Joiners and fitters who work where there is no power ask us for a hand brace drill for boring wood and driving screws. Much of their work is beside walls and between joists, where a full turn is impossible.

1. Volume: 4,000 a year, in one size.
2. Trade size: 8 inch sweep, so the grip swings on a 203 mm circle.
3. Bits: square tapered tangs, 3/8 inch (9.5 mm) across flats at the large end, tapering 1 3/4 inch per foot, 32 to 38 mm long, on shanks up to 9.5 mm. Also round shanks of 3 to 10 mm, at least 25 mm long. Bits are changed by hand, without a key.
4. Drive: right only, left only, or locked. It must advance the bit where the crank can swing only 45 degrees.
5. Torque: 30 N m at a square-tanged bit, both ways.
6. Thrust: the user leans on the head with 500 N, and the head stays still in the hand while the rest turns.
7. Pull: 200 N when a bit is drawn back out of its hole.
8. Changing direction: by thumb, with no more than 20 N. The setting must not drift in use.
9. Stowage: a tool tray 400 x 180 x 80 mm inside, chuck closed.
10. Mass: 1.5 kg at most.
11. Environment: building sites, wood dust, light rain, damp vans.
12. Service: drive and chuck can be opened with hand tools and greased again.

We are a hand-tool maker with a general machine shop, presses, hot forging and heat treatment. Outside firms supply castings, mouldings, woodwork, springs, sheet metal, surface finishes and standard parts.

---

## What the hands put in

The sweep fixes the crank radius at 101.6 mm. A torque of 30 N m then means 30 / 0.1016 = 295 N at the grip. The 500 N lean runs down the bit's axis, but the crank carries it round that offset, so its outer leg bends with 500 x 0.1016 = 50.8 N m. This sizes the rod. The torque sizes the ratchet.

## A rod that goes round the hand

The crank is one piece of bright drawn C45, 12.7 mm thick, with three bends. Its section modulus is 201 mm³, so the lean gives 50,800 / 201 = 253 MPa in the straight leg. On the inside of the elbow, curvature raises this by about 30% to 330 MPa, against a yield of about 500. A 10 mm rod would see 517 MPa in the straight leg and yield. An 11.11 mm rod would save about 70 g, but the lean alone would bring its elbow to about 470 MPa, with nothing to spare for a hard pull at the grip.

In the housing's arm the rod is turned down to 11 mm. The arm's mouth is 57 mm from the axis, so the lean gives 28,500 / 131.7 = 216 MPa there, and a 3 mm fillet eases the step.

The grip is rosewood, 73 mm long and 31.5 mm across, and spins on the rod so that the palm doesn't rub. A split grip could be fitted last, but puts a joint under the palm. A one-piece grip can't pass the bends, so it and its two steel collars go on the straight rod before bending. The collars are later swaged to a 12.65 mm bore, which holds them on the rod. At least 6 mm of straight rod lies between each collar and the nearest bend.

## Short strokes in a dusty place

Eight ratchet teeth would click every 45 degrees and leave no swing to spare. Twelve click every 30. Twenty-four of half the size on the same diameter would double the bending stress at the root.

The teeth are cut on the spindle itself, 14.2 mm across. With a base radius of 6.8 mm, 30 N m puts 30,000 / 6.8 = 4.4 kN on one pawl. An open ratchet wheel acting at 12 mm radius would cut this to 2.5 kN, but would stand in the wood dust. The small ratchet fits in a closed 29 mm barrel.

Two pawls face opposite ways. Each is a strut between a tooth's flank and a round seat in the housing, so its coil spring only returns it. With both in, the spindle is locked. Lifting one leaves drive one way.

A ring turning round the barrel could lift them, but has two joints about 91 mm round for dust to enter. A 6 mm square bar sliding through the arm has two openings about 25 mm round. Its ramps lift one pawl or the other, 3.5 mm either side of the middle. Each pawl's seat is blind, because in an open one the bar would push the pawl along instead of lifting it. A sprung 5 mm ball holds the bar in one of three grooves, which meet in crests so that it can't rest between settings.

## Holding a square taper and a round shank

Three jaws can't share a square's four corners evenly. Two jaws with V-grooves hold two opposite corners, and a 5.5 mm square socket behind them takes the tang's small end and shares the torque. The tang wedges with its large end (9.5 - 5.5) / 0.146 = 27 mm in front of the socket's mouth. The longest tang then reaches about 10.6 mm in, and the socket is 11 mm deep. Round shanks lie on a land at each end of the groove.

A screwed shell pulls a hardened cone over the jaws. If the cone rubbed on the shell, friction of 0.15 at 14.9 mm radius would cost 2.2 mm of effective lever, about as much as the 24 x 2 mm thread itself. Half the hand's torque would be lost. So 31 balls of 3 mm run between cone and shell.

## A head that stays still

The rosewood pad is 66 mm across and screwed to a steel quill, which turns on the rod's 9.94 mm journal. Sixteen balls of 3.175 mm between two hardened races take the lean, 31 N each. A cup round them rests on the rod's shoulder. A circlip under the pad takes the pull.

At the other end, the spindle's shoulder bears on a phosphor bronze bush over 68 mm², or 500 / 68 = 7.4 MPa. A snap ring takes the pull.

## Making 4,000 a year

- **Housing:** forged in C45, since the arm and barrel make a T that would waste much bar. It needs draft, and stock on every fit. Each pawl seat is bored from its own end.
- **Spindle:** 42CrMo4, turned, hobbed, broached, hardened to 46 HRC and ground on its journals. An 11.2 mm waist lets the hob run out.
- **Pawls:** metal injection moulded in 42CrMo4 and hardened. Blade, ear and spring hole come in one shot.
- **Jaws:** forged C45, hardened, then ground on the flanks that slide in the slot.
- **Shell, caps, collar and cup:** turned from free-cutting steel and nickel plated. The threads need relief grooves and room for the plating.
- **Cone and chuck washer:** 100Cr6, hardened and ground.
- **Selector:** milled from square 16MnCr5 bar and case hardened.
- **Pad and grip:** turned and varnished.

Balls, circlip, snap ring, wood screws and the grooved pin are bought to standard sizes.

## Order of assembly

1. Thread collar, grip and collar on the rod; bend and machine it; plate it with the grip sealed off; swage the collars.
2. Press the housing on the crank in line with the head's journal, drill through both and drive the 3 mm pin.
3. Put in detent spring and ball through the barrel, and slide the selector over them.
4. Put in each pawl from its own end, and press in the rear bush.
5. Fit collar, front bush and snap ring to the spindle, push it in, and screw on collar and rear cap.
6. Put the sprung jaws in their slot. Load the shell from behind with washer, balls, cone and clip, close it with its cap and screw it on.
7. Stack cup, race, balls, race and quill on the journal; fit the circlip, pad and screws.

## Check against the brief

1. Volume: met; no process here is out of scale at 4,000.
2. Sweep: met, 203.2 mm.
3. Bits: met for the tangs and round shanks named, and the knurled shell needs no key. A round shank must enter 22 mm to reach both lands; a shorter one is held at the front only.
4. Drive: the swing is met, with three settings and 30 degrees a click. Running free one way isn't shown yet. The lifted pawl clears the teeth by an estimated 0.24 mm with all play taken up, which is thin; the pieces' tolerances must be added up, and samples checked.
5. Torque: not met where the rod's press fit in the arm is loose, as the pin can yield there. The pin or fit must be changed, as worked out below, and the brace then tested both ways at 30 N m. In the ratchet, the pawl's inner end has the least margin.
6. Thrust: to be tested. The lean alone gives 50,800 / 201 x 1.3 = about 330 MPa on the inside of the elbow, against a yield of about 500, and a hard pull at the grip adds to it; the two must be summed before release.
7. Pull: to be tested. The pad's three screws run along the grain, where wood holds least.
8. Selector: to be tested; estimated at 15 N. Against drift, the detent spring must outdo the lifted pawl's push on its ramp, which is still to be worked out.
9. Tray: met, 355 x 150 x 66 mm.
10. Mass: met, as the pieces add up to about 1.3 kg; weigh the first samples.
11. Environment: to be tested. Most of the outside is plated or varnished, but the selector is only blackened, jaws and cone are only oiled, and the ratchet has close gaps instead of soft seals.
12. Service: not shown. Cap, collar and shell cap unscrew against a removable locking compound, but only the shell cap has flats, for a 27 mm spanner. The compound's loosening torque must be worked out, and flats added where a grip on the knurl can't beat it.

Three other points stay open. The rod's press fit ranges from 0.002 to 0.04 mm, so at the loose end the pin alone takes the arm's twist. This can reach 295 x 0.071 = 21 N m, or 21,000 / 11 / 7.07 = 270 MPa of shear, and mild steel yields at about 140. The rod's seat must be made larger, or the pin stronger. Forcing the shell far beyond hand tightness can dent the chuck's ball tracks, so the instructions must forbid tightening it with a wrench. Head and spindle stay in line only as well as the bends and the pressing fixture allow, and both need a tolerance.

design.py (build123d, millimetres) builds the pieces and their assembly, and ends with product, the parts list, where each made piece names the folder of its shop programs. Its other words: bodies: what moves as one, the first standing still; joins: how the copies of a body hold; joints: a tree, each at 0 in the pose drawn; after: joints that move first; holds_by: the pair that keeps a setting, or hand, or load; lifted: off the floor for this move; flexible: thin and springy; stops: copies that meet at the end of a range; followers: pushed along until they touch; springs: their two ends; order: each copy with the way it comes from, and how far; show: about six seconds of the product at work; comes_out: pulls right out; along: threaded on before the wire is fixed; yearly: how many are made in a year; spec: the ratings, loads, sizes and flows of such a product; tolerances: datums, sizes and fits that matter, by piece.

FILE: design.py
"""Ratcheting bit brace, 8 inch sweep, with an enclosed two-pawl ratchet and a ball-bearing chuck."""
import math

from build123d import *


# Round pieces are built along z, which becomes the brace's axis; their x points to the grip.
# A turned profile is a list of (diameter, z), or of (diameter, z, corner radius).
EDGE = 0.4  # chamfer on turned edges
KNURL_DEPTH, KNURL_HELIX, CAP_TEETH, SHELL_TEETH = 0.3, 30, 54, 72
RELIEF, OUTER_RELIEF, INNER_RELIEF = 1.5, 1.3, 0.2  # a thread's relief groove: width, and diameter off the thread's

# Stations along the axis, from the crown of the pad
PAD_T, CUP_AT, GRIP_AT, ARM_AT, SHELL_AT, TIP_AT = 27, 49, 137, 244.5, 283.5, 355

# Crank, of bright drawn 1/2 inch rod
THROW, ROD_D = 101.6, 12.7
KNEE_AT, LEAN, KNEE_R, ELBOW_R = 90, 6, 24, 21  # the upper arm leans toward the chuck
ROD_START, ROD_END = 14, 22  # in the pad, and in the housing's arm, where it stays well clear of the selector
SOCKET_D, SEAT_D, SEAT_BAND = 11, 11.03, 0.01  # the rod's seat is held to this band, and pressed into the arm's H7 socket
SEAT_FILLET = 3  # from the seat up to the full rod, just outside the arm
JOURNAL_D, JOURNAL_PLAY = 10, 0.06
CLIP_AT, CLIP_T, CLIP_GROOVE_D, CLIP_GROOVE_W = 15.8, 1, 9.6, 1.1  # for a circlip DIN 471 10 x 1
CLIP_GROOVE_AT = CLIP_AT - (CLIP_GROOVE_W - CLIP_T) / 2
PIN_D, PIN_L, PIN_HEAD_D, PIN_HEAD_H = 3, 20, 5.2, 1.8  # grooved pin DIN 1476, right through arm and rod
PIN_AT, PIN_SEAT, PIN_SEAT_D = 51, 9.6, 5.4

# Grip: it turns between two collars that are swaged on the rod
GRIP_L, GRIP_D, GRIP_END_D, GRIP_BORE, GRIP_PLAY = 73, 31.5, 23, 13.2, 0.25
FERRULE_D, FERRULE_L, FERRULE_BORE = 21.5, 7, ROD_D - 0.05  # as swaged: tight on the thinnest h9 rod
GRIP_OUT = [(GRIP_BORE, 0), (GRIP_END_D, 0, 2), (GRIP_D, 0.27 * GRIP_L, 140), (GRIP_D, 0.73 * GRIP_L, 140),
            (GRIP_END_D, GRIP_L, 2), (GRIP_BORE, GRIP_L)]
FERRULE_OUT = [(FERRULE_BORE, FERRULE_L), (FERRULE_D, FERRULE_L, 1), (FERRULE_D, 0), (FERRULE_BORE, 0)]

# Head
PAD_D, PAD_BAND_D, PAD_STEP_D, PAD_STEP = 66, 61.5, 59.5, 23.2
FLANGE_D, FLANGE_T, QUILL_D, QUILL_FILLET = 37.5, 2.5, 19, 3.5
SPIGOT_D, SPIGOT_L, POCKET_FLOOR, PILOT_D = 18, 10, 12, 12.6
SCREWS, SCREW_R, SCREW_D, SCREW_L, SCREW_HEAD_D, SCREW_HOLE, SCREW_PILOT = 3, 15.4, 2.5, 16, 4.7, 2.7, 1.8
SCREW_ANGLES = range(90, 450, 360 // SCREWS)
CUP_D, CUP_L, CUP_MOUTH_D, CUP_MOUTH = 21.2, 9.5, 13.5, 1.5
CUP_BORE, CUP_DEPTH, RACE_D, RACE_BORE, RACE_T = 19.6, 6.3, 19.3, 13.2, 1.3
HEAD_BALLS, HEAD_BALL_D, HEAD_TRACK_D = 16, 3.175, 16.35
SHOULDER_AT = CUP_AT + CUP_L - CUP_MOUTH
RACE_AT = CUP_AT + CUP_DEPTH - 2 * RACE_T - HEAD_BALL_D
QUILL_L, PILOT_END = RACE_AT - PAD_T, CUP_AT + CUP_DEPTH - PAD_T - 0.6
PAD_CROWN = [(0, 0), (24, 0, 45), (PAD_D, 10, 8), (PAD_D, 16)]
PAD_FACE = [(FLANGE_D + 0.2, PAD_T), (PAD_STEP_D, PAD_T, 3), (PAD_STEP_D, PAD_STEP), (PAD_BAND_D, PAD_STEP),
            (PAD_BAND_D, PAD_STEP - 1), (PAD_D, 18.6, 8), PAD_CROWN[-1]]
PAD_IN = [PAD_FACE[0], (FLANGE_D + 0.2, PAD_T - FLANGE_T), (SPIGOT_D + 0.25, PAD_T - FLANGE_T), (SPIGOT_D + 0.25, POCKET_FLOOR)]
QUILL_FRONT = [(JOURNAL_D, PILOT_END), (PILOT_D, PILOT_END, EDGE), (PILOT_D, QUILL_L), (QUILL_D, QUILL_L), (QUILL_D, 0, QUILL_FILLET),
               (FLANGE_D, 0), (FLANGE_D, -FLANGE_T)]
QUILL_BACK = [(JOURNAL_D, -SPIGOT_L), (SPIGOT_D, -SPIGOT_L, 1), (SPIGOT_D, -FLANGE_T), QUILL_FRONT[-1]]
CUP_OUT = [(CUP_MOUTH_D, CUP_L), (CUP_D, CUP_L, 0.8), (CUP_D, 0)]
CUP_IN = [(CUP_BORE, 0), (CUP_BORE, CUP_DEPTH), (JOURNAL_D, CUP_DEPTH)]
CUP_RECESS = [CUP_OUT[0], (CUP_MOUTH_D, CUP_L - CUP_MOUTH), (JOURNAL_D, CUP_L - CUP_MOUTH)]

# Housing, with its origin where the arm meets the spindle's axis
BARREL_D, BARREL_HALF, ARM_D, ARM_L, ARM_ROUND, ARM_BLEND = 29, 11.7, 21, 57, 2, 1
FRONT_END, REAR_END, CAP_THREAD, CAP_PITCH = 22.7, -17.2, 27, 1
BORE_D, POCKET_END, BUSH_D = 14.5, 12.1, 23  # the teeth turn clear of the bore; a bush closes each end of the pawls' pocket
WELL_D = 10.8  # the room for the pawls' ears, under the crank's end
HEEL, HEEL_D, HEEL_PLAY = (6.85, 6.55), 4, 0.1  # the pawls' seats, one from each end to the middle, where a floor takes the selector's push
POCKET_HALF = [(3, 6.1), (7, 6.1), (8.3, 5.45), (10.5, 5.05), (11.5, 1.32)]
POCKET = POCKET_HALF + [(x, -y) for x, y in reversed(POCKET_HALF)]
FRONT_SPIGOT, REAR_SPIGOT = ([(CAP_THREAD - 1.4, end), (CAP_THREAD, end - side * 0.7), (CAP_THREAD, side * BARREL_HALF)]
                             for side, end in ((1, FRONT_END), (-1, REAR_END)))
CAP_D, CAP_L, BAND_D, COLLAR_L, COLLAR_KNURL = 29.4, 7.3, 27.5, 19.2, 12
NECK_D, RECESS_D, RECESS_DEPTH = 20, 24.5, 0.6
CAP_DEPTH, COLLAR_DEPTH, COLLAR_LIP = 5.7, 11.6, 17.4
CAP_OUT = [(0, CAP_L), (CAP_D, CAP_L, 0.6), (CAP_D, 0)]
CAP_IN = [(CAP_THREAD, 0), (CAP_THREAD, CAP_DEPTH), (0, CAP_DEPTH)]
COLLAR_OUT = [(RECESS_D, COLLAR_L), (BAND_D, COLLAR_L, 0.6), (BAND_D, COLLAR_KNURL + 1), (CAP_D, COLLAR_KNURL), (CAP_D, 0)]
COLLAR_RECESS = [COLLAR_OUT[0], (RECESS_D, COLLAR_L - RECESS_DEPTH), (NECK_D + 0.4, COLLAR_L - RECESS_DEPTH)]
COLLAR_IN = [(CAP_THREAD, 0), (CAP_THREAD, COLLAR_DEPTH), (BUSH_D + 0.15, COLLAR_DEPTH), (BUSH_D + 0.15, COLLAR_LIP), (NECK_D + 0.4, COLLAR_LIP)]

# Bushes: the rear one is pressed in; the front one takes the thrust, and comes out with the spindle
TAIL_D, FRONT_D, SPINDLE_PLAY, BUSH_PLAY, PRESS = 11, 16, 0.06, 0.03, 0.02
THRUST_AT, RING_AT, RING_WIRE, RING_ROOM_D = 29, 23.8, 1.6, 19.6  # for a snap ring DIN 7993 A16; its groove is square
RING_FACE = RING_AT + RING_WIRE / 2 + 0.15
FRONT_BUSH_OUT = [(BUSH_D - 1, POCKET_END), (BUSH_D - BUSH_PLAY, POCKET_END + 0.5), (BUSH_D - BUSH_PLAY, THRUST_AT)]
FRONT_BUSH_IN = [(RING_ROOM_D, POCKET_END), (RING_ROOM_D, RING_FACE), (FRONT_D, RING_FACE), (FRONT_D, THRUST_AT - EDGE),
                 (FRONT_D + 2 * EDGE, THRUST_AT)]
REAR_BUSH_OUT = [(BUSH_D - 1, -POCKET_END), (BUSH_D + PRESS, -POCKET_END - 1), (BUSH_D + PRESS, REAR_END)]
REAR_BUSH_IN = [(TAIL_D + 2 * EDGE, -POCKET_END), (TAIL_D, -POCKET_END - EDGE), (TAIL_D, REAR_END)]

# Ratchet: hobbed stub teeth; the two pawls bear on the two flanks of one tooth, each along half its length
TEETH, MODULE, PROFILE_SHIFT, PRESSURE_ANGLE, TEETH_D = 12, 1.25, -0.1, 25, 14.2
BASE_R, ROOT_R = MODULE * TEETH / 2 * math.cos(math.radians(PRESSURE_ANGLE)), MODULE * (TEETH / 2 - 1.25 + PROFILE_SHIFT)
PAWL_L, PAWL_GAP, PAWL_NOSE, PAWL_LIFT, EAR_AT, EAR_T = 11.9, 0.05, 1.13, 17, 0.9, 1.5
PAWL_BLADE = [(5.85, PAWL_NOSE, 0.3), (7.2, PAWL_NOSE, 0.3), (7.7, 0.15, 0.3), (9.65, 0.65, 0.3), (9.6, 3.9, 0.4), (7.9, 4.75, 0.5), (7.5, 5.6),
              (5.7, 5.6), (6.95, 2.8, 1.2), (5.85, 1.6, 0.3)]
PAWL_EAR = [(8.2, 0.7), (16.2, 0.2, 0.3), (16.2, 1.4, 0.6), (8.2, 3.2)]
PAWL_COIL_D, PAWL_WIRE, PAWL_HOLE = 2.4, 0.25, 2.6  # each pawl's spring stands in a hole over its nose
PAWL_COIL_TURN, PAWL_COIL_AT, PAWL_FLOOR, ROOF = 180 / TEETH, 6.5, 7.85, 11.45
SELECTOR_W, SELECTOR_HOLE, SELECTOR_L, SELECTOR_AT, SHIFT = 6, 6.15, 31, 18.1, 3.5  # square, so that it can't turn
SELECTOR_EDGE, RAMP = 0.8, 37
# Seen from the spindle, as (along, across): each end of the notch lifts one pawl by its ramp, and then stops against the other's ear
NOTCH_END = SHIFT - PAWL_GAP - EAR_AT
NOTCH_HALF = [(NOTCH_END, -SELECTOR_W), (NOTCH_END, 0), (NOTCH_END + SELECTOR_W / math.tan(math.radians(RAMP)), SELECTOR_W)]
NOTCH = NOTCH_HALF + [(-along, -across) for along, across in NOTCH_HALF]
DETENT_D, DETENT_HOLE, DETENT_DEPTH, DIMPLE_D, DIMPLE_DEPTH = 5, 5.1, 13, 4, 1.1  # the three grooves meet in crests
COIL_D, COIL_WIRE = 4.8, 0.6
DIMPLE_AT = SELECTOR_W / 2 + DIMPLE_D / 2 - DIMPLE_DEPTH
DETENT_SEAT = math.sqrt(DETENT_D**2 - SHIFT**2) / 2
DETENT_AT = SELECTOR_AT + DIMPLE_AT - math.sqrt(DIMPLE_D**2 - SHIFT**2) / 2 + DETENT_SEAT
DETENT_LIFT = SELECTOR_AT + SELECTOR_W / 2 + DETENT_D / 2 - DETENT_AT
COIL_AT = DETENT_AT + math.sqrt(DETENT_D**2 / 4 - (COIL_D / 2 - COIL_WIRE) ** 2)
COIL_L = ROD_END + DETENT_DEPTH - COIL_AT

# Jaws: the cone closes their noses, and two ramps in the spindle's slot close and centre their heels
JAW_L, JAW_T, TIP_D, JAW_D, JAW_TURN, NOSE_ANGLE = 35, 8, 4.6, 18.6, 45, 25
NOSE_BLEND, HEEL_FLAT, HEEL_ANGLE = 10, 2, 35
JAW_AT = TIP_AT - JAW_L
VEE = 1.5  # for round shanks of 2.2 to 12.7, which lie on a land at each end
# An auger bit's square tang, 3/8 inch with a taper of 1 3/4 inch a foot, rocks the jaws by 3 degrees; their noses pass a 9.5 shank
HEEL_VEE, TANG_VEE, TANG_SHOULDER, TANG_AT = 0.85, 2.1, 2.2, 25
WIRE_D, WIRE_R, WIRE_IN, WIRE_OUT = 1, 4.5, 19, 19  # the jaw spring's legs, inside and behind the heels
HOOK, HOOK_R = 7.5, 1.5  # each leg hooks into a hole in its jaw, and presses it out under the cone
CHANNEL_W, CHANNEL_DEPTH = 1.5, 6  # room for the leg to flex
JAW_TRAVEL, OPEN_TURNS, SHELL_TURNS = 6.5, 10, 36
HEEL_SLOPE = math.tan(math.radians(HEEL_ANGLE))
NOSE_FROM = JAW_L - (JAW_D - TIP_D) / 2 / math.tan(math.radians(NOSE_ANGLE))
JAW_OUT = [(0, JAW_L), (TIP_D, JAW_L, 0.5), (JAW_D, NOSE_FROM, NOSE_BLEND), (JAW_D, 0), (0, 0)]

# Spindle, with the housing's origin
TAIL_END, TEETH_FROM, TEETH_TO = -17, -11.7, 11.1
WAIST_D, WAIST_TO, WAIST_R = 11.2, 21.8, 1.5  # the hob runs out in the waist
CHUCK_THREAD, CHUCK_PITCH, THREAD_FROM, THREAD_TO = 24, 2, 40, 83
PRONG_D, PRONG_TIP_D, SPINDLE_END, SLOT_W, SLIT_W, SLIT_FLOOR = 21.4, 18.4, 94, 8.2, 1.6, 50
TANG_D, TANG_FLOOR = 13, JAW_AT - ARM_AT - 0.3
# A tang 1 1/4 to 1 1/2 inch long wedges in the square socket with its large end just behind the jaws' shoulders
SQUARE, SQUARE_DEPTH, PILOT_HOLE, PILOT_FLOOR = 5.5, 11, 5.6, TANG_FLOOR - 14
RAMP_APEX = JAW_AT - ARM_AT - HEEL_FLAT * HEEL_SLOPE
SQUARE_CORNERS = [(x * SQUARE / math.sqrt(2), y * SQUARE / math.sqrt(2)) for x, y in ((1, 0), (0, 1), (-1, 0), (0, -1))]
SPINDLE_TAIL = [(0, TAIL_END), (TAIL_D - 2, TAIL_END), (TAIL_D - SPINDLE_PLAY, TAIL_END + 0.7), (TAIL_D - SPINDLE_PLAY, TEETH_FROM),
                (TEETH_D - 1, TEETH_FROM), (TEETH_D, TEETH_FROM + 0.5), (TEETH_D, WAIST_TO - 0.6), (FRONT_D - SPINDLE_PLAY, WAIST_TO + 0.3),
                (FRONT_D - SPINDLE_PLAY, THRUST_AT), (NECK_D, THRUST_AT, EDGE), (NECK_D, THREAD_FROM), (CHUCK_THREAD, THREAD_FROM + 2)]
SPINDLE_NOSE = [(TANG_D, SPINDLE_END), (PRONG_TIP_D, SPINDLE_END), (PRONG_D, SPINDLE_END - 3.7), (PRONG_D, THREAD_TO + 1.3),
                (CHUCK_THREAD, THREAD_TO), SPINDLE_TAIL[-1]]
SPINDLE_IN = [(TANG_D, TANG_FLOOR), (PILOT_HOLE, TANG_FLOOR), (PILOT_HOLE, PILOT_FLOOR), (0, PILOT_FLOOR - 1)]

# Chuck, with z from the rear face of the shell's cap. The nose is one with the shell, which is loaded from behind
SHELL_D, SHELL_END, KNURL_END, KNURL_GROOVE, KNURL_GROOVE_D = 39.4, 63, 52.5, 0.7, 38.5
HUB_D, HUB_L, RIM_D, RIM_END = 30.5, 12.5, 39, 14.8
FLATS, FLATS_L = 27, 11.5  # for a 27 mm spanner
SHELL_TURN = 77  # where the flats stand when the jaws are shut
SHELL_THREAD, SHELL_PITCH, SPIGOT_END, CHAMBER_FROM, CHAMBER_D, NOSE_T = 35, 1, 22.8, 24.8, 33.2, 3
CONE_NOSE_D, CONE_PROUD, THROAT_D, CONE_ANGLE = 26.6, 1.3, 16, 22  # the throat passes a square tang 5/8 inch across corners
CHUCK_BALLS, CHUCK_BALL_D, CONTACT_ANGLE, WASHER_D, WASHER_T = 31, 3, 65, 33, 2.2
TRACK_R, TRACK_DEPTH = 1.6, 0.6  # the balls run between a close fillet on the cone and a like dish in the washer
CONE_FLANGE, CHUCK_CLIP_WIRE, CHUCK_CLIP_GROOVE, CHUCK_CLIP_ARC = 9.5, 1.2, 1.3, 330
MOUTH_D = CONE_NOSE_D + 0.4
WASHER_AT = SHELL_END - NOSE_T - WASHER_T
CHUCK_TRACK_D = CONE_NOSE_D + 2 * TRACK_R - (2 * TRACK_R - CHUCK_BALL_D) * math.cos(math.radians(CONTACT_ANGLE))
BALL_RISE = TRACK_R - (TRACK_R - CHUCK_BALL_D / 2) * math.sin(math.radians(CONTACT_ANGLE))
DISH_D = 2 * CHUCK_TRACK_D - CONE_NOSE_D
CONE_AT = WASHER_AT + TRACK_DEPTH - 2 * BALL_RISE  # the face of the cone's flange, which is its origin
CONE_L = SHELL_END + CONE_PROUD - CONE_AT
CHUCK_CLIP_AT = CONE_AT - CONE_FLANGE - CHUCK_CLIP_WIRE / 2 - 0.15
HUB_OUT = [(CHUCK_THREAD, 0), (HUB_D, 0, 0.6), (HUB_D, HUB_L), (RIM_D, HUB_L, 1), (RIM_D, RIM_END - 0.5)]
HUB_SPIGOT = [(SHELL_THREAD - 1.2, SPIGOT_END), (SHELL_THREAD, SPIGOT_END - 0.6), (SHELL_THREAD, RIM_END), (RIM_D, RIM_END, EDGE), HUB_OUT[-1]]
HUB_IN = [(HUB_D, SPIGOT_END), (CHUCK_THREAD, SPIGOT_END - 4), HUB_OUT[0]]
SHELL_OUT = [(MOUTH_D, SHELL_END), (SHELL_D, SHELL_END, 1.6), (SHELL_D, RIM_END)]
SHELL_IN = [(SHELL_THREAD, RIM_END), (SHELL_THREAD, CHAMBER_FROM), (CHAMBER_D, CHAMBER_FROM), (CHAMBER_D, SHELL_END - NOSE_T),
            (MOUTH_D, SHELL_END - NOSE_T), SHELL_OUT[0]]
# With the jaws shut, the cone touches the blend behind their noses
SLOPE = math.tan(math.radians(CONE_ANGLE))
BLEND_AT = JAW_AT + NOSE_FROM - NOSE_BLEND * math.tan(math.radians(NOSE_ANGLE / 2)) - SHELL_AT - CONE_AT
THROAT_AT = BLEND_AT + (JAW_D / 2 - NOSE_BLEND + NOSE_BLEND / math.cos(math.radians(CONE_ANGLE)) - THROAT_D / 2) / SLOPE
CONE_OUT = [(THROAT_D, CONE_L), (CONE_NOSE_D, CONE_L, 0.8), (CONE_NOSE_D, 0, TRACK_R), (WASHER_D, 0), (WASHER_D, -CONE_FLANGE)]
CONE_IN = [(THROAT_D + 2 * SLOPE * (THROAT_AT + CONE_FLANGE), -CONE_FLANGE), (THROAT_D, THROAT_AT), CONE_OUT[0]]

UP = (Align.CENTER, Align.CENTER, Align.MIN)


def outline(points):
    """A flat face through (x, y) or (x, y, corner radius)."""
    points = [p for p, before in zip(points, [points[-1], *points]) if p != before]
    with BuildSketch() as sketch:
        with BuildLine():
            Polyline([p[:2] for p in points], close=True)
        make_face()
        for x, y, radius in (p for p in points if len(p) == 3):
            fillet(sketch.vertices().sort_by_distance((x, y, 0))[0], radius)
    return sketch.sketch


def turned(profile):
    """A profile revolved about z."""
    with BuildPart() as body:
        with BuildSketch(Plane.XZ):
            add(outline([(d / 2, *rest) for d, *rest in profile]))
        revolve(axis=Axis.Z)
    return body.part


def ring(outside, inside, z, width):
    return turned([(inside, z), (outside, z), (outside, z + width), (inside, z + width)])


def outer_relief(thread, z):
    return ring(thread + 1, thread - OUTER_RELIEF, z, RELIEF)


def inner_relief(thread, z):
    return ring(thread + INNER_RELIEF, thread - 1, z - RELIEF, RELIEF)


def knurl(d, teeth, z0, z1):
    """A long rod with rows of pointed diamonds from z0 to z1; a piece is trimmed to it."""
    rise, root, faces = math.pi * d / teeth / 2 / math.tan(math.radians(KNURL_HELIX)), d / 2 - KNURL_DEPTH, []
    rows = range(math.floor(z0 / rise) - 1, math.ceil(z1 / rise) + 2)

    def node(i, j, r=root):
        return r * math.cos(math.pi * i / teeth), r * math.sin(math.pi * i / teeth), j * rise

    for j in rows:
        for i in range(j % 2, 2 * teeth, 2):
            foot = [node(i - 1, j), node(i, j - 1), node(i + 1, j), node(i, j + 1)]
            faces += [[foot[k - 1], foot[k], node(i, j, d / 2 - 0.02)] for k in range(4)]
    for j, side in ((rows[0], -1), (rows[-1], 1)):
        rim = [node(i, j + side * ((i + j + 1) % 2)) for i in range(2 * teeth)]
        faces += [[rim[k - 1], rim[k], (0, 0, side * 50 * d)] for k in range(2 * teeth)]
    return Solid(Shell([Face(Wire.make_polygon(corners)) for corners in faces]))

def make_crank():
    with BuildPart() as crank:
        with BuildLine(Plane.XZ):
            knee = KNEE_AT + THROW * math.tan(math.radians(LEAN))
            FilletPolyline((0, ROD_START), (0, KNEE_AT), (THROW, knee), (THROW, GRIP_AT), radius=KNEE_R)
            FilletPolyline((THROW, GRIP_AT), (THROW, ARM_AT), (ROD_END, ARM_AT), radius=ELBOW_R)
        with BuildSketch(Plane.XY.offset(ROD_START)):
            Circle(ROD_D / 2)
        sweep()
        add(ring(ROD_D + 1, JOURNAL_D - JOURNAL_PLAY, ROD_START, SHOULDER_AT - ROD_START), mode=Mode.SUBTRACT)
        with Locations(Plane.YZ * Pos(0, ARM_AT)):
            add(turned([(SEAT_D, ROD_END), (2 * ROD_D, ROD_END), (2 * ROD_D, ARM_L + SEAT_FILLET),
                        (SEAT_D, ARM_L + SEAT_FILLET, SEAT_FILLET)]), mode=Mode.SUBTRACT)
        chamfer(crank.faces().filter_by(GeomType.PLANE).sort_by(Axis.Z)[0].edges() + crank.faces().filter_by(Axis.X).sort_by(Axis.X)[0].edges(),
                EDGE)
        add(ring(ROD_D, CLIP_GROOVE_D, CLIP_GROOVE_AT, CLIP_GROOVE_W), mode=Mode.SUBTRACT)
        with Locations(Plane.YZ.offset(ROD_END) * Pos(0, ARM_AT)):
            Cylinder(DETENT_HOLE / 2, DETENT_DEPTH, align=UP, mode=Mode.SUBTRACT)
        with Locations(Plane.ZX * Pos(ARM_AT, PIN_AT)):
            Hole(PIN_D / 2)
    return crank.part


def make_grip():
    return turned(GRIP_OUT)


def make_grip_collar():
    return turned(FERRULE_OUT)

def make_pad():
    with BuildPart() as pad:
        add(turned(PAD_CROWN + PAD_FACE[::-1] + PAD_IN + [(0, POCKET_FLOOR)]))
        with Locations((0, 0, PAD_T)), PolarLocations(SCREW_R, SCREWS, SCREW_ANGLES[0]):
            Hole(SCREW_PILOT / 2, SCREW_L + 1)
    return pad.part


def make_quill():
    with BuildPart() as quill:
        add(turned(QUILL_FRONT + QUILL_BACK[::-1]))
        with PolarLocations(SCREW_R, SCREWS, SCREW_ANGLES[0]):
            CounterSinkHole(SCREW_HOLE / 2, SCREW_HEAD_D / 2, counter_sink_angle=90)
    return quill.part


def make_bearing_cup():
    return turned(CUP_OUT + CUP_IN + CUP_RECESS[::-1])


def make_head_race():
    return ring(RACE_D, RACE_BORE, 0, RACE_T)


def make_housing():
    with BuildPart() as housing:
        add(turned([(0, FRONT_END), (BARREL_D, FRONT_END), (BARREL_D, REAR_END), (0, REAR_END)]).rotate(Axis.Z, 180))
        with BuildSketch(Plane.YZ):
            Circle(ARM_D / 2)
        extrude(amount=ARM_L)
        fillet(housing.edges(Select.NEW), ARM_BLEND)
        fillet(housing.faces().sort_by(Axis.X)[-1].edges(), ARM_ROUND)
        for spigot in (FRONT_SPIGOT, REAR_SPIGOT):
            add(turned(spigot + [(2 * BARREL_D, spigot[-1][1]), (2 * BARREL_D, spigot[0][1])]), mode=Mode.SUBTRACT)
        add([outer_relief(CAP_THREAD, z) for z in (BARREL_HALF, -BARREL_HALF - RELIEF)], mode=Mode.SUBTRACT)
        Hole(BORE_D / 2)
        with Locations(Plane.XY.offset(POCKET_END), Plane.YX.offset(POCKET_END)):
            Cylinder(BUSH_D / 2, FRONT_END, align=UP, mode=Mode.SUBTRACT)
        with Locations(Pos(*HEEL), Rot(180, 0, 0) * Pos(*HEEL)):
            Cylinder(HEEL_D / 2, FRONT_END, align=UP, mode=Mode.SUBTRACT)
        with BuildSketch():
            add(outline(POCKET))
            with Locations((SELECTOR_AT, 0)):
                Rectangle(SELECTOR_HOLE, SELECTOR_HOLE)
        extrude(amount=FRONT_END, both=True, mode=Mode.SUBTRACT)
        with Locations(Plane.YZ.offset(ARM_L)):
            CounterBoreHole(WELL_D / 2, SOCKET_D / 2, ARM_L - SELECTOR_AT, ARM_L)
            CounterSinkHole(WELL_D / 2, SOCKET_D / 2 + EDGE, 1, 90)
        with Locations(Plane.ZX.offset(ARM_D / 2) * Pos(0, PIN_AT)):
            CounterBoreHole(PIN_D / 2, PIN_SEAT_D / 2, ARM_D / 2 - PIN_SEAT)
    return housing.part


def make_front_bush():
    return turned(FRONT_BUSH_OUT + FRONT_BUSH_IN[::-1])


def make_rear_bush():
    return turned(REAR_BUSH_OUT + REAR_BUSH_IN[::-1])


def make_rear_cap():
    with BuildPart() as cap:
        add(turned(CAP_OUT + CAP_IN))
        add(inner_relief(CAP_THREAD, CAP_DEPTH), mode=Mode.SUBTRACT)
        add(knurl(CAP_D, CAP_TEETH, 0, CAP_L), mode=Mode.INTERSECT, clean=False)
    return cap.part


def make_front_collar():
    with BuildPart() as collar:
        add(turned(COLLAR_OUT + COLLAR_IN + COLLAR_RECESS[::-1]))
        add(inner_relief(CAP_THREAD, COLLAR_DEPTH), mode=Mode.SUBTRACT)
        add(knurl(CAP_D, CAP_TEETH, 0, COLLAR_KNURL), mode=Mode.INTERSECT, clean=False)
    return collar.part


def flank(r):
    """The point at radius r on the involute side of the tooth gap that lies along x."""
    pitch, here = math.radians(PRESSURE_ANGLE), math.acos(BASE_R / r)
    angle = (math.pi / 2 - 2 * PROFILE_SHIFT * math.tan(pitch)) / TEETH + math.tan(here) - here - math.tan(pitch) + pitch
    return r * math.cos(angle), r * math.sin(angle)


def make_spindle():
    with BuildSketch() as gap:
        with BuildLine():
            x, y = flank(BASE_R)
            side = ThreePointArc((x, y), flank((BASE_R + TEETH_D / 2) / 2), flank(TEETH_D / 2 + 0.1))
            Polyline(side @ 1, (TEETH_D, (side @ 1).Y), (TEETH_D, 0))
            mirror(about=Plane.XZ)
            ThreePointArc((x, y), (ROOT_R, 0), (x, -y))
        make_face()
    with BuildPart() as spindle:
        add(turned(SPINDLE_TAIL + SPINDLE_NOSE[::-1] + SPINDLE_IN))
        add(turned([(NECK_D, TEETH_TO), (WAIST_D, TEETH_TO, WAIST_R), (WAIST_D, WAIST_TO, WAIST_R), (NECK_D, WAIST_TO)]), mode=Mode.SUBTRACT)
        add(ring(NECK_D, FRONT_D - RING_WIRE, RING_AT - RING_WIRE / 2, RING_WIRE), mode=Mode.SUBTRACT)
        with BuildSketch(Plane.XY.offset(TAIL_END)):
            with PolarLocations(0, TEETH):
                add(gap.sketch)
        extrude(amount=TEETH_TO + WAIST_R - TAIL_END, mode=Mode.SUBTRACT)
        with BuildSketch(Plane.XZ):
            top = RAMP_APEX + CHUCK_THREAD * HEEL_SLOPE
            add(outline([(0, RAMP_APEX), (CHUCK_THREAD, top), (0, 2 * top), (-CHUCK_THREAD, top)]))
            with Locations((0, TANG_FLOOR)):
                Rectangle(2 * CHUCK_THREAD, SPINDLE_END, align=(Align.CENTER, Align.MIN), mode=Mode.INTERSECT)
        extrude(amount=SLOT_W / 2, both=True, mode=Mode.SUBTRACT)
        with BuildSketch(Plane.XY.offset(TANG_FLOOR)):
            add(outline(SQUARE_CORNERS))
        extrude(amount=-SQUARE_DEPTH, mode=Mode.SUBTRACT)
        with Locations((0, 0, SLIT_FLOOR)):
            Box(2 * CHUCK_THREAD, SLIT_W, SPINDLE_END, align=UP, mode=Mode.SUBTRACT)
    return spindle.part


PAWL_SEAT = Rot(0, 0, PAWL_COIL_TURN) * Pos(PAWL_FLOOR, 0, PAWL_COIL_AT) * Plane.YZ.location


def make_pawl():
    with BuildPart() as pawl:
        with BuildSketch():
            add(outline(PAWL_BLADE))
            with Locations(HEEL):
                Circle((HEEL_D - HEEL_PLAY) / 2)
        extrude(amount=PAWL_L)
        with BuildSketch(Plane.XY.offset(EAR_AT)):
            add(outline(PAWL_EAR))
        extrude(amount=EAR_T)
        with Locations(PAWL_SEAT):
            Cylinder(PAWL_HOLE / 2, ROOF, align=UP, mode=Mode.SUBTRACT)
    return pawl.part


def make_pawl_spring():
    return ring(PAWL_COIL_D, PAWL_COIL_D - 2 * PAWL_WIRE, 0, ROOF - PAWL_FLOOR)


def make_selector():
    with BuildPart() as selector:
        Box(SELECTOR_W, SELECTOR_W, SELECTOR_L)
        chamfer(selector.edges().filter_by(Axis.Y), SELECTOR_EDGE)
        with BuildSketch(Plane.ZY):
            add(outline(NOTCH))
        extrude(amount=SELECTOR_W, mode=Mode.SUBTRACT)
        with BuildSketch(Plane.XZ):
            with Locations((DIMPLE_AT, 0)), GridLocations(0, SHIFT, 1, 3):
                Circle(DIMPLE_D / 2)
        extrude(amount=SELECTOR_W, both=True, mode=Mode.SUBTRACT)
    return selector.part


def make_detent_spring():
    return ring(COIL_D, COIL_D - 2 * COIL_WIRE, 0, COIL_L)


def make_shell():
    with BuildPart() as shell:
        add(turned(SHELL_OUT + SHELL_IN))
        add(inner_relief(SHELL_THREAD, CHAMBER_FROM), mode=Mode.SUBTRACT)
        add(ring(CHAMBER_D + CHUCK_CLIP_WIRE, CHUCK_THREAD, CHUCK_CLIP_AT - CHUCK_CLIP_GROOVE / 2, CHUCK_CLIP_GROOVE), mode=Mode.SUBTRACT)
        add(ring(SHELL_D + 1, KNURL_GROOVE_D, KNURL_END, KNURL_GROOVE), mode=Mode.SUBTRACT)
        nose = split(bisect_by=Plane.XY.offset(KNURL_END), mode=Mode.PRIVATE)
        split(bisect_by=Plane.XY.offset(KNURL_END), keep=Keep.BOTTOM)
        add(knurl(SHELL_D, SHELL_TEETH, RIM_END, KNURL_END), mode=Mode.INTERSECT, clean=False)
        add(nose, clean=False)
    return shell.part


def make_shell_cap():
    with BuildPart() as cap:
        add(turned(HUB_OUT + HUB_SPIGOT[::-1] + HUB_IN))
        add(outer_relief(SHELL_THREAD, RIM_END), mode=Mode.SUBTRACT)
        with PolarLocations(FLATS / 2, 2):
            Box(HUB_D, HUB_D, FLATS_L, align=(Align.MIN, Align.CENTER, Align.MIN), mode=Mode.SUBTRACT)
    return cap.part


def make_cone():
    return turned(CONE_OUT + CONE_IN)


def make_thrust_washer():
    with BuildPart() as washer:
        add(ring(WASHER_D, MOUTH_D, 0, WASHER_T))
        add(turned([(0, TRACK_DEPTH), (DISH_D, TRACK_DEPTH, TRACK_R), (DISH_D, -TRACK_R), (0, -TRACK_R)]), mode=Mode.SUBTRACT)
    return washer.part


def make_chuck_clip():
    with BuildPart() as clip:
        Torus(CHAMBER_D / 2, CHUCK_CLIP_WIRE / 2, major_angle=CHUCK_CLIP_ARC)
    return clip.part


def make_jaw():
    with BuildPart() as jaw:
        add(turned(JAW_OUT).rotate(Axis.Z, 180))
        with BuildSketch(Plane.XZ):
            add(outline([(0, 0), (HEEL_FLAT, 0), (JAW_D, (JAW_D - HEEL_FLAT) * HEEL_SLOPE), (JAW_D, 2 * JAW_L), (0, 2 * JAW_L)]))
        extrude(amount=JAW_T / 2, both=True, mode=Mode.INTERSECT)
        with BuildSketch():
            RegularPolygon(VEE, 4)
        extrude(amount=JAW_L, mode=Mode.SUBTRACT)
        for z, depth in ((0, HEEL_VEE), (TANG_AT, TANG_VEE)):
            with BuildSketch(Plane.XY.offset(z)):
                RegularPolygon(depth, 4)
        loft(mode=Mode.SUBTRACT)
        with Locations(Plane.YZ * Pos(0, TANG_AT)):  # the shoulder that keeps a tang from pulling out
            Cone(TANG_SHOULDER, 0, TANG_SHOULDER, align=UP, mode=Mode.SUBTRACT)
        with BuildSketch(Plane.YZ):
            SlotCenterToCenter(2 * WIRE_IN, CHANNEL_W, rotation=90)
        extrude(amount=CHANNEL_DEPTH, mode=Mode.SUBTRACT)
        with Locations(Plane.YZ * Pos(0, WIRE_IN)):
            Cylinder(CHANNEL_W / 2, HOOK, align=UP, mode=Mode.SUBTRACT)
    return jaw.part


def make_jaw_spring():
    with BuildPart() as spring:
        with BuildLine(Plane.XZ):
            TangentArc((0, -WIRE_OUT - WIRE_R), (WIRE_R, -WIRE_OUT), tangent=(1, 0))
            FilletPolyline((WIRE_R, -WIRE_OUT), (WIRE_R, WIRE_IN), (HOOK, WIRE_IN), radius=HOOK_R)
        with BuildSketch(Plane.YZ):
            with Locations((0, -WIRE_OUT - WIRE_R)):
                Circle(WIRE_D / 2)
        sweep()
        mirror(about=Plane.YZ)
    return spring.part


# Bought parts

def make_ball(d):
    with BuildPart() as ball:
        Sphere(d / 2)
    return ball.part


def make_spindle_clip():
    with BuildPart() as clip:
        Torus(FRONT_D / 2, RING_WIRE / 2, major_angle=335)
    return clip.part

def make_head_clip():
    with BuildPart() as clip:
        with BuildSketch():
            with Locations((0, 0.35)):
                Circle(6.25)
            with Locations((-2.7, -6), (2.7, -6)):
                Rectangle(3, 5)
                Circle(0.75, mode=Mode.SUBTRACT)
            Circle(8.1, mode=Mode.INTERSECT)
            Circle(CLIP_GROOVE_D / 2, mode=Mode.SUBTRACT)
            Rectangle(2.4, JOURNAL_D, align=(Align.CENTER, Align.MAX), mode=Mode.SUBTRACT)
        extrude(amount=CLIP_T)
    return clip.part


def make_pad_screw():
    with BuildPart() as screw:
        add(turned([(0, 0.6), (SCREW_HEAD_D / 2, 0.6, 2), (SCREW_HEAD_D, 0), (SCREW_D, (SCREW_D - SCREW_HEAD_D) / 2),
                    (SCREW_D, 3 - SCREW_L), (0, -SCREW_L)]))
        Box(0.6, SCREW_HEAD_D, 1.2, mode=Mode.SUBTRACT)
    return screw.part


def make_crank_pin():
    return turned([(0, PIN_HEAD_H), (PIN_HEAD_D - 1.4, PIN_HEAD_H, 2.2), (PIN_HEAD_D, 0), (PIN_D, 0), (PIN_D, 1 - PIN_L), (PIN_D - 0.6, -PIN_L),
                   (0, -PIN_L)])


PAD_REST, NOSE_REST = PAD_CROWN[-1][1], SHELL_AT + SHELL_END - 1.6
PITCH = math.asin((PAD_D - SHELL_D) / 2 / (NOSE_REST - PAD_REST))
ROLL = math.asin((PAD_D / 2 - (GRIP_AT + GRIP_L / 2 - PAD_REST) * math.sin(PITCH) - GRIP_D / 2) / THROW)
POSE = (Pos(0, 0, PAD_D / 2 + PAD_REST * math.sin(PITCH)) * Rot(0, math.degrees(PITCH), 0) * Rot(-math.degrees(ROLL), 0, 0)
        * Plane.YZ.location)


def on_axis(z, turn=0, x=0):
    return POSE * Pos(x, 0, z) * Rot(0, 0, turn)


def at(x, y, z, turn=0):
    return list((POSE * Rot(0, 0, turn) * Pos(x, y, z)).position)


def way(x, y, z, turn=0):
    return list(Vector(at(x, y, z, turn)) - POSE.position)


FLIP = Rot(180, 0, 0)
PAWLS = on_axis(ARM_AT + PAWL_GAP), on_axis(ARM_AT - PAWL_GAP) * FLIP

if __name__ == "__main__":
    collar, race, pawl, jaw, screw = make_grip_collar(), make_head_race(), make_pawl(), make_jaw(), make_pad_screw()
    head_ball, chuck_ball, pawl_spring = make_ball(HEAD_BALL_D), make_ball(CHUCK_BALL_D), make_pawl_spring()
    assembly = Compound(children=[
        on_axis(0) * make_pad(),  # Pad-1
        on_axis(PAD_T) * make_quill(),  # Quill-1
        *[on_axis(PAD_T) * p * screw for p in PolarLocations(SCREW_R, SCREWS, SCREW_ANGLES[0])],  # Pad screw
        on_axis(CLIP_AT) * make_head_clip(),  # Head clip-1
        on_axis(RACE_AT) * race,  # Head race-1
        on_axis(CUP_AT + CUP_DEPTH - RACE_T) * race,  # Head race-2
        *[on_axis(RACE_AT + RACE_T + HEAD_BALL_D / 2) * p * head_ball for p in PolarLocations(HEAD_TRACK_D / 2, HEAD_BALLS)],  # Head ball
        on_axis(CUP_AT) * make_bearing_cup(),  # Bearing cup-1
        on_axis(0) * make_crank(),  # Crank-1
        on_axis(GRIP_AT, x=THROW) * make_grip(),  # Grip-1
        on_axis(GRIP_AT - GRIP_PLAY, x=THROW) * FLIP * collar,  # Grip collar-1
        on_axis(GRIP_AT + GRIP_L + GRIP_PLAY, x=THROW) * collar,  # Grip collar-2
        on_axis(ARM_AT) * make_housing(),  # Housing-1
        on_axis(ARM_AT, x=PIN_AT) * Plane.ZX.offset(PIN_SEAT).location * make_crank_pin(),  # Crank pin-1
        on_axis(ARM_AT, x=SELECTOR_AT) * make_selector(),  # Selector-1
        on_axis(ARM_AT, x=DETENT_AT) * make_ball(DETENT_D),  # Detent ball-1
        on_axis(ARM_AT, x=COIL_AT) * Plane.YZ.location * make_detent_spring(),  # Detent spring-1
        *[p * pawl for p in PAWLS],  # Pawl
        *[p * PAWL_SEAT * pawl_spring for p in PAWLS],  # Pawl spring
        on_axis(ARM_AT) * make_rear_bush(),  # Rear bush-1
        on_axis(ARM_AT) * make_front_bush(),  # Front bush-1
        on_axis(ARM_AT - BARREL_HALF) * FLIP * make_rear_cap(),  # Rear cap-1
        on_axis(ARM_AT + BARREL_HALF) * make_front_collar(),  # Front collar-1
        on_axis(ARM_AT, JAW_TURN) * make_spindle(),  # Spindle-1
        on_axis(ARM_AT + RING_AT) * make_spindle_clip(),  # Spindle clip-1
        on_axis(JAW_AT, JAW_TURN) * jaw,  # Jaw-1
        on_axis(JAW_AT, JAW_TURN + 180) * jaw,  # Jaw-2
        on_axis(JAW_AT, JAW_TURN) * make_jaw_spring(),  # Jaw spring-1
        on_axis(SHELL_AT) * make_shell(),  # Shell-1
        on_axis(SHELL_AT + CHUCK_CLIP_AT) * make_chuck_clip(),  # Chuck clip-1
        on_axis(SHELL_AT + CONE_AT) * make_cone(),  # Cone-1
        *[on_axis(SHELL_AT + CONE_AT + BALL_RISE) * p * chuck_ball for p in PolarLocations(CHUCK_TRACK_D / 2, CHUCK_BALLS)],  # Chuck ball
        on_axis(SHELL_AT + WASHER_AT) * make_thrust_washer(),  # Thrust washer-1
        on_axis(SHELL_AT, SHELL_TURN) * make_shell_cap(),  # Shell cap-1
    ])


def made(folder, material, finish, **more):
    return {"folder": folder, "material": material, "finish": finish, **more}


def thread(male, d, pitch, z0, z1):
    return {"male": male, "d": d, "pitch": pitch, "from": [0, 0, z0], "to": [0, 0, z1]}


def copies(name, count):
    return [f"{name}-{k + 1}" for k in range(count)]


def put(names, z, travel=45, **more):
    """A step of assembly along the axis, from the chuck's side (z = 1) or the head's (z = -1)."""
    return {"put": names, "from": way(0, 0, z), "travel": travel, **more}


def hinge(name, on, x, y, z, axis=(0, 0, 1), turn=0, **more):
    return {"name": name, "type": "hinge", "on": on, "moves": name, "at": at(x, y, z, turn), "axis": way(*axis, turn), **more}


FREE_CUTTING = "free-cutting steel 11SMnPb30"
head_balls, chuck_balls, screws = copies("Head ball", HEAD_BALLS), copies("Chuck ball", CHUCK_BALLS), copies("Pad screw", SCREWS)
product = {
    "name": "Ratcheting bit brace, 8 inch sweep",
    "yearly": 4000,
    "pieces": {
        "Pad": made("pad", "rosewood", "dark rosewood"),
        "Quill": made("quill", "mild steel S235", "nickel"),
        "Bearing cup": made("bearing_cup", FREE_CUTTING, "nickel"),
        "Head race": made("head_race", "steel C45", "hardened steel"),
        "Crank": made("crank", "steel C45", "nickel"),
        "Grip": made("grip", "rosewood", "dark rosewood"),
        "Grip collar": made("grip_collar", "mild steel S235", "nickel", set=True),
        "Housing": made("housing", "steel C45", "nickel", threads=[
            thread(True, CAP_THREAD, CAP_PITCH, s * (BARREL_HALF + RELIEF), end) for s, end in ((1, FRONT_END), (-1, REAR_END))]),
        "Front bush": made("front_bush", "phosphor bronze", "bronze"),
        "Rear bush": made("rear_bush", "phosphor bronze", "bronze"),
        "Selector": made("selector", "case-hardening steel 16MnCr5", "blackened steel"),
        "Detent spring": made("detent_spring", "spring steel", "spring steel"),
        "Pawl": made("pawl", "alloy steel 42CrMo4", "blackened steel"),
        "Pawl spring": made("pawl_spring", "spring steel", "spring steel"),
        "Rear cap": made("rear_cap", FREE_CUTTING, "nickel", threads=[thread(False, CAP_THREAD, CAP_PITCH, 0, CAP_DEPTH - RELIEF)]),
        "Front collar": made("front_collar", FREE_CUTTING, "nickel", threads=[thread(False, CAP_THREAD, CAP_PITCH, 0, COLLAR_DEPTH - RELIEF)]),
        "Spindle": made("spindle", "alloy steel 42CrMo4", "nickel", threads=[thread(True, CHUCK_THREAD, CHUCK_PITCH, THREAD_FROM + 1, THREAD_TO)]),
        "Jaw": made("jaw", "steel C45", "steel"),
        "Jaw spring": made("jaw_spring", "spring steel", "spring steel", flexible=True),
        "Shell": made("shell", FREE_CUTTING, "nickel", threads=[thread(False, SHELL_THREAD, SHELL_PITCH, RIM_END, CHAMBER_FROM - RELIEF)]),
        "Shell cap": made("shell_cap", FREE_CUTTING, "nickel", threads=[
            thread(False, CHUCK_THREAD, CHUCK_PITCH, 0, HUB_IN[1][1]), thread(True, SHELL_THREAD, SHELL_PITCH, RIM_END + RELIEF, SPIGOT_END)]),
        "Cone": made("cone", "bearing steel 100Cr6", "steel"),
        "Thrust washer": made("thrust_washer", "bearing steel 100Cr6", "hardened steel"),
        "Chuck clip": made("chuck_clip", "spring steel", "spring steel"),
        "Head ball": {"bought": f"BALL {HEAD_BALL_D}"},
        "Chuck ball": {"bought": f"BALL {CHUCK_BALL_D}"},
        "Detent ball": {"bought": f"BALL {DETENT_D}"},
        "Pad screw": {"bought": "slotted raised countersunk wood screw DIN 95 2.5 x 16", "material": "mild steel", "finish": "nickel",
                      "threads": [thread(True, SCREW_D, -1.1, -FLANGE_T, -SCREW_L)]},
        "Crank pin": {"bought": "grooved pin 3 x 20, round head, steel, DIN 1476", "material": "mild steel", "finish": "nickel"},
        "Head clip": {"bought": "shaft circlip DIN 471 10 x 1, groove 9.6 x 1.1", "material": "spring steel",
                      "finish": "blackened spring steel", "flexible": True},
        "Spindle clip": {"bought": "round wire snap ring DIN 7993 A16, on a shaft 16, wire 1.6", "material": "spring steel",
                         "finish": "steel, oiled"},
    },
    "bodies": {
        "head": ["Pad-1", "Quill-1", "Head race-1", *screws],
        "crank": ["Crank-1", "Head clip-1", "Head race-2", *head_balls, "Bearing cup-1", "Grip collar-1", "Grip collar-2", "Housing-1",
                  "Crank pin-1", "Detent spring-1", "Pawl spring-1", "Pawl spring-2", "Rear bush-1", "Front bush-1", "Rear cap-1",
                  "Front collar-1"],
        "grip": ["Grip-1"],
        "selector": ["Selector-1"],
        "detent": ["Detent ball-1"],
        "front pawl": ["Pawl-1"],
        "rear pawl": ["Pawl-2"],
        "spindle": ["Spindle-1", "Spindle clip-1", "Jaw spring-1"],
        "shell": ["Shell-1", "Shell cap-1", "Chuck clip-1", "Thrust washer-1", *chuck_balls],
        "cone": ["Cone-1"],
        "upper jaw": ["Jaw-1"],
        "lower jaw": ["Jaw-2"],
    },
    "joins": [
        ["Grip collar-1", "Crank-1", "crimp"], ["Grip collar-2", "Crank-1", "crimp"],
        ["Crank-1", "Housing-1", "press"], ["Crank pin-1", "Housing-1", "press"], ["Crank pin-1", "Crank-1", "press"],
        ["Rear bush-1", "Housing-1", "press"],
        # The three fine threads are secured with a removable locking compound
        ["Front collar-1", "Housing-1", "glue"], ["Rear cap-1", "Housing-1", "glue"], ["Shell cap-1", "Shell-1", "glue"],
        ["Head clip-1", "Crank-1", "snap"], ["Spindle clip-1", "Spindle-1", "snap"], ["Chuck clip-1", "Shell-1", "snap"],
    ],
    "joints": [
        hinge("crank", "head", 0, 0, CUP_AT, holds_by="hand", lifted=True),
        hinge("grip", "crank", THROW, 0, GRIP_AT + GRIP_L / 2),
        {"name": "selector", "type": "slide", "on": "crank", "moves": "selector", "at": at(SELECTOR_AT, 0, ARM_AT), "axis": way(0, 0, -1),
         "range": [-SHIFT, SHIFT], "holds_by": ["Detent ball-1", "Selector-1"]},
        {"name": "detent", "type": "slide", "on": "crank", "moves": "detent", "at": at(DETENT_AT, 0, ARM_AT), "axis": way(1, 0, 0),
         "range": [0, DETENT_LIFT]},
        hinge("front pawl", "crank", *HEEL, ARM_AT + PAWL_L / 2, range=[0, PAWL_LIFT]),
        hinge("rear pawl", "crank", HEEL[0], -HEEL[1], ARM_AT - PAWL_L / 2, axis=(0, 0, -1), range=[0, PAWL_LIFT]),
        # The spindle runs free one way only, and the other way with the selector at its other end
        hinge("spindle", "crank", 0, 0, ARM_AT, after={"selector": SHIFT}),
        {"name": "shell", "type": "screw", "on": "spindle", "moves": "shell", "at": at(0, 0, SHELL_AT), "axis": way(0, 0, 1),
         "pitch": CHUCK_PITCH, "range": [0, 360 * SHELL_TURNS], "comes_out": True, "lifted": True},
        hinge("cone", "shell", 0, 0, SHELL_AT + CONE_AT),
        # The jaws also rock a little to settle on a taper, and lift out with their spring once the shell is off
        *[{"name": name, "type": "slide", "on": "spindle", "moves": name, "at": at(JAW_D / 4, 0, JAW_AT + JAW_L / 4, turn),
           "axis": way(1, 0, HEEL_SLOPE, turn), "range": [0, JAW_TRAVEL * math.hypot(1, HEEL_SLOPE)], "after": {"shell": 360 * OPEN_TURNS}}
          for name, turn in (("upper jaw", JAW_TURN), ("lower jaw", JAW_TURN + 180))],
    ],
    "stops": [{"joint": "selector", "at": s * SHIFT, "between": ["Selector-1", pawl]} for s, pawl in ((1, "Pawl-2"), (-1, "Pawl-1"))],
    "followers": [
        {"joint": "detent", "between": ["Detent ball-1", "Selector-1"], "toward": -1},
        {"joint": "front pawl", "between": ["Pawl-1", "Spindle-1", "Selector-1"], "toward": -1},
        {"joint": "rear pawl", "between": ["Pawl-2", "Spindle-1", "Selector-1"], "toward": -1},
        {"joint": "upper jaw", "between": ["Jaw-1", "Cone-1", "Shell cap-1"], "toward": 1},
        {"joint": "lower jaw", "between": ["Jaw-2", "Cone-1", "Shell cap-1"], "toward": 1},
    ],
    "springs": [{"copy": "Detent spring-1", "from": ["crank", at(COIL_AT + COIL_L, 0, ARM_AT)], "to": ["detent", at(COIL_AT, 0, ARM_AT)]},
                *[{"copy": f"Pawl spring-{k + 1}", "from": ["crank", list((place * PAWL_SEAT * Pos(0, 0, ROOF - PAWL_FLOOR)).position)],
                   "to": [body, list((place * PAWL_SEAT).position)]} for k, (body, place) in enumerate(zip(("front pawl", "rear pawl"), PAWLS))],
                {"copy": "Jaw spring-1", "from": ["upper jaw", at(HOOK, 0, JAW_AT + WIRE_IN, JAW_TURN)],
                 "to": ["lower jaw", at(-HOOK, 0, JAW_AT + WIRE_IN, JAW_TURN)]}],
    "order": [
        {"put": ["Crank-1"]},
        # Grip and collars are threaded on the straight rod, before it is bent
        {"put": ["Grip collar-2"], "along": "Crank-1"},
        {"put": ["Grip-1"], "along": "Crank-1"},
        {"put": ["Grip collar-1"], "along": "Crank-1"},
        # The housing is pressed on up to a stop of the fixture, in line with the head's journal
        {"put": ["Housing-1"], "from": way(-1, 0, 0), "travel": 45},
        # The pin's hole is drilled through housing and rod together, once they are in line
        {"put": ["Crank pin-1"], "from": way(0, 1, 0), "travel": 25},
        # Spring and ball go in through the barrel, and are held down while the selector slides over them
        {"put": ["Detent spring-1"], "path": [way(-COIL_AT - COIL_L / 2, 0, 0), way(0, 0, 45)]},
        {"put": ["Detent ball-1"], "path": [way(-DETENT_AT, 0, 0), way(0, 0, 45)]},
        put(["Selector-1"], 1, aside={"Detent ball-1": way(DETENT_LIFT, 0, 0)}),
        {"group": "front pawl", "steps": [{"put": ["Pawl-1"]}, {"put": ["Pawl spring-1"], "from": way(1, 0, 0, PAWL_COIL_TURN), "travel": 5}]},
        put(["@front pawl"], 1, turn={"at": at(*HEEL, ARM_AT), "axis": way(0, 0, 1), "angle": -42}),
        {"group": "rear pawl", "steps": [{"put": ["Pawl-2"]}, {"put": ["Pawl spring-2"], "from": way(1, 0, 0, -PAWL_COIL_TURN), "travel": 5}]},
        put(["@rear pawl"], -1, turn={"at": at(HEEL[0], -HEEL[1], ARM_AT), "axis": way(0, 0, -1), "angle": -42}),
        put(["Rear bush-1"], -1, 15),
        {"group": "spindle", "steps": [{"put": ["Spindle-1"]}, put(["Front collar-1"], -1, 60), put(["Front bush-1"], -1, 60),
                                       put(["Spindle clip-1"], -1)]},
        put(["@spindle"], 1),  # its tail pushes out the mandrel that holds the pawls back
        put(["Rear cap-1"], -1, 15),
        {"group": "jaws", "steps": [{"put": ["Jaw spring-1"]}, {"put": ["Jaw-1"], "from": way(1, 0, 0, JAW_TURN), "travel": 10},
                                    {"put": ["Jaw-2"], "from": way(-1, 0, 0, JAW_TURN), "travel": 10}]},
        put(["@jaws"], 1, 50),
        {"group": "shell", "steps": [
            {"put": ["Shell-1"]}, put(["Thrust washer-1"], -1, 50), put(chuck_balls[:-1:2], -1), put(chuck_balls[1::2], -1),
            put(chuck_balls[-1:], -1), put(["Cone-1"], -1, 55), put(["Chuck clip-1"], -1), put(["Shell cap-1"], -1, 15)]},
        put(["@shell"], 1, 80),
        put(["Bearing cup-1"], -1, 50), put(["Head race-2"], -1), put(head_balls[::2], -1), put(head_balls[1::2], -1), put(["Head race-1"], -1),
        put(["Quill-1"], -1), put(["Head clip-1"], -1, 10), put(["Pad-1"], -1, 20), put(screws, 1, 18),
    ],
    "tolerances": {"Crank": {"features": [{"at": [(ROD_END + ARM_L) / 2, SEAT_D / 2, ARM_AT], "size": [-SEAT_BAND, SEAT_BAND]}]}},
    "spec": {
        "size": [348.5, None, None], "grams": 1360,
        "loads": [{"joint": "spindle", "newton_metres": 30}, {"on": "Pad-1", "newtons": 500, "way": way(0, 0, 1), "at": at(0, 0, 0)}],
    },
    "show": [
        {"move": {"shell": 360 * OPEN_TURNS}, "seconds": 1},
        {"move": {"shell": 0}, "seconds": 1},
        {"move": {"crank": 360, "grip": -360}, "seconds": 1.8},
        {"move": {"selector": SHIFT}, "seconds": 0.4},
        {"move": {"crank": 270, "spindle": 90}, "seconds": 0.7},
        {"move": {"crank": 360}, "seconds": 0.7},
    ],
}
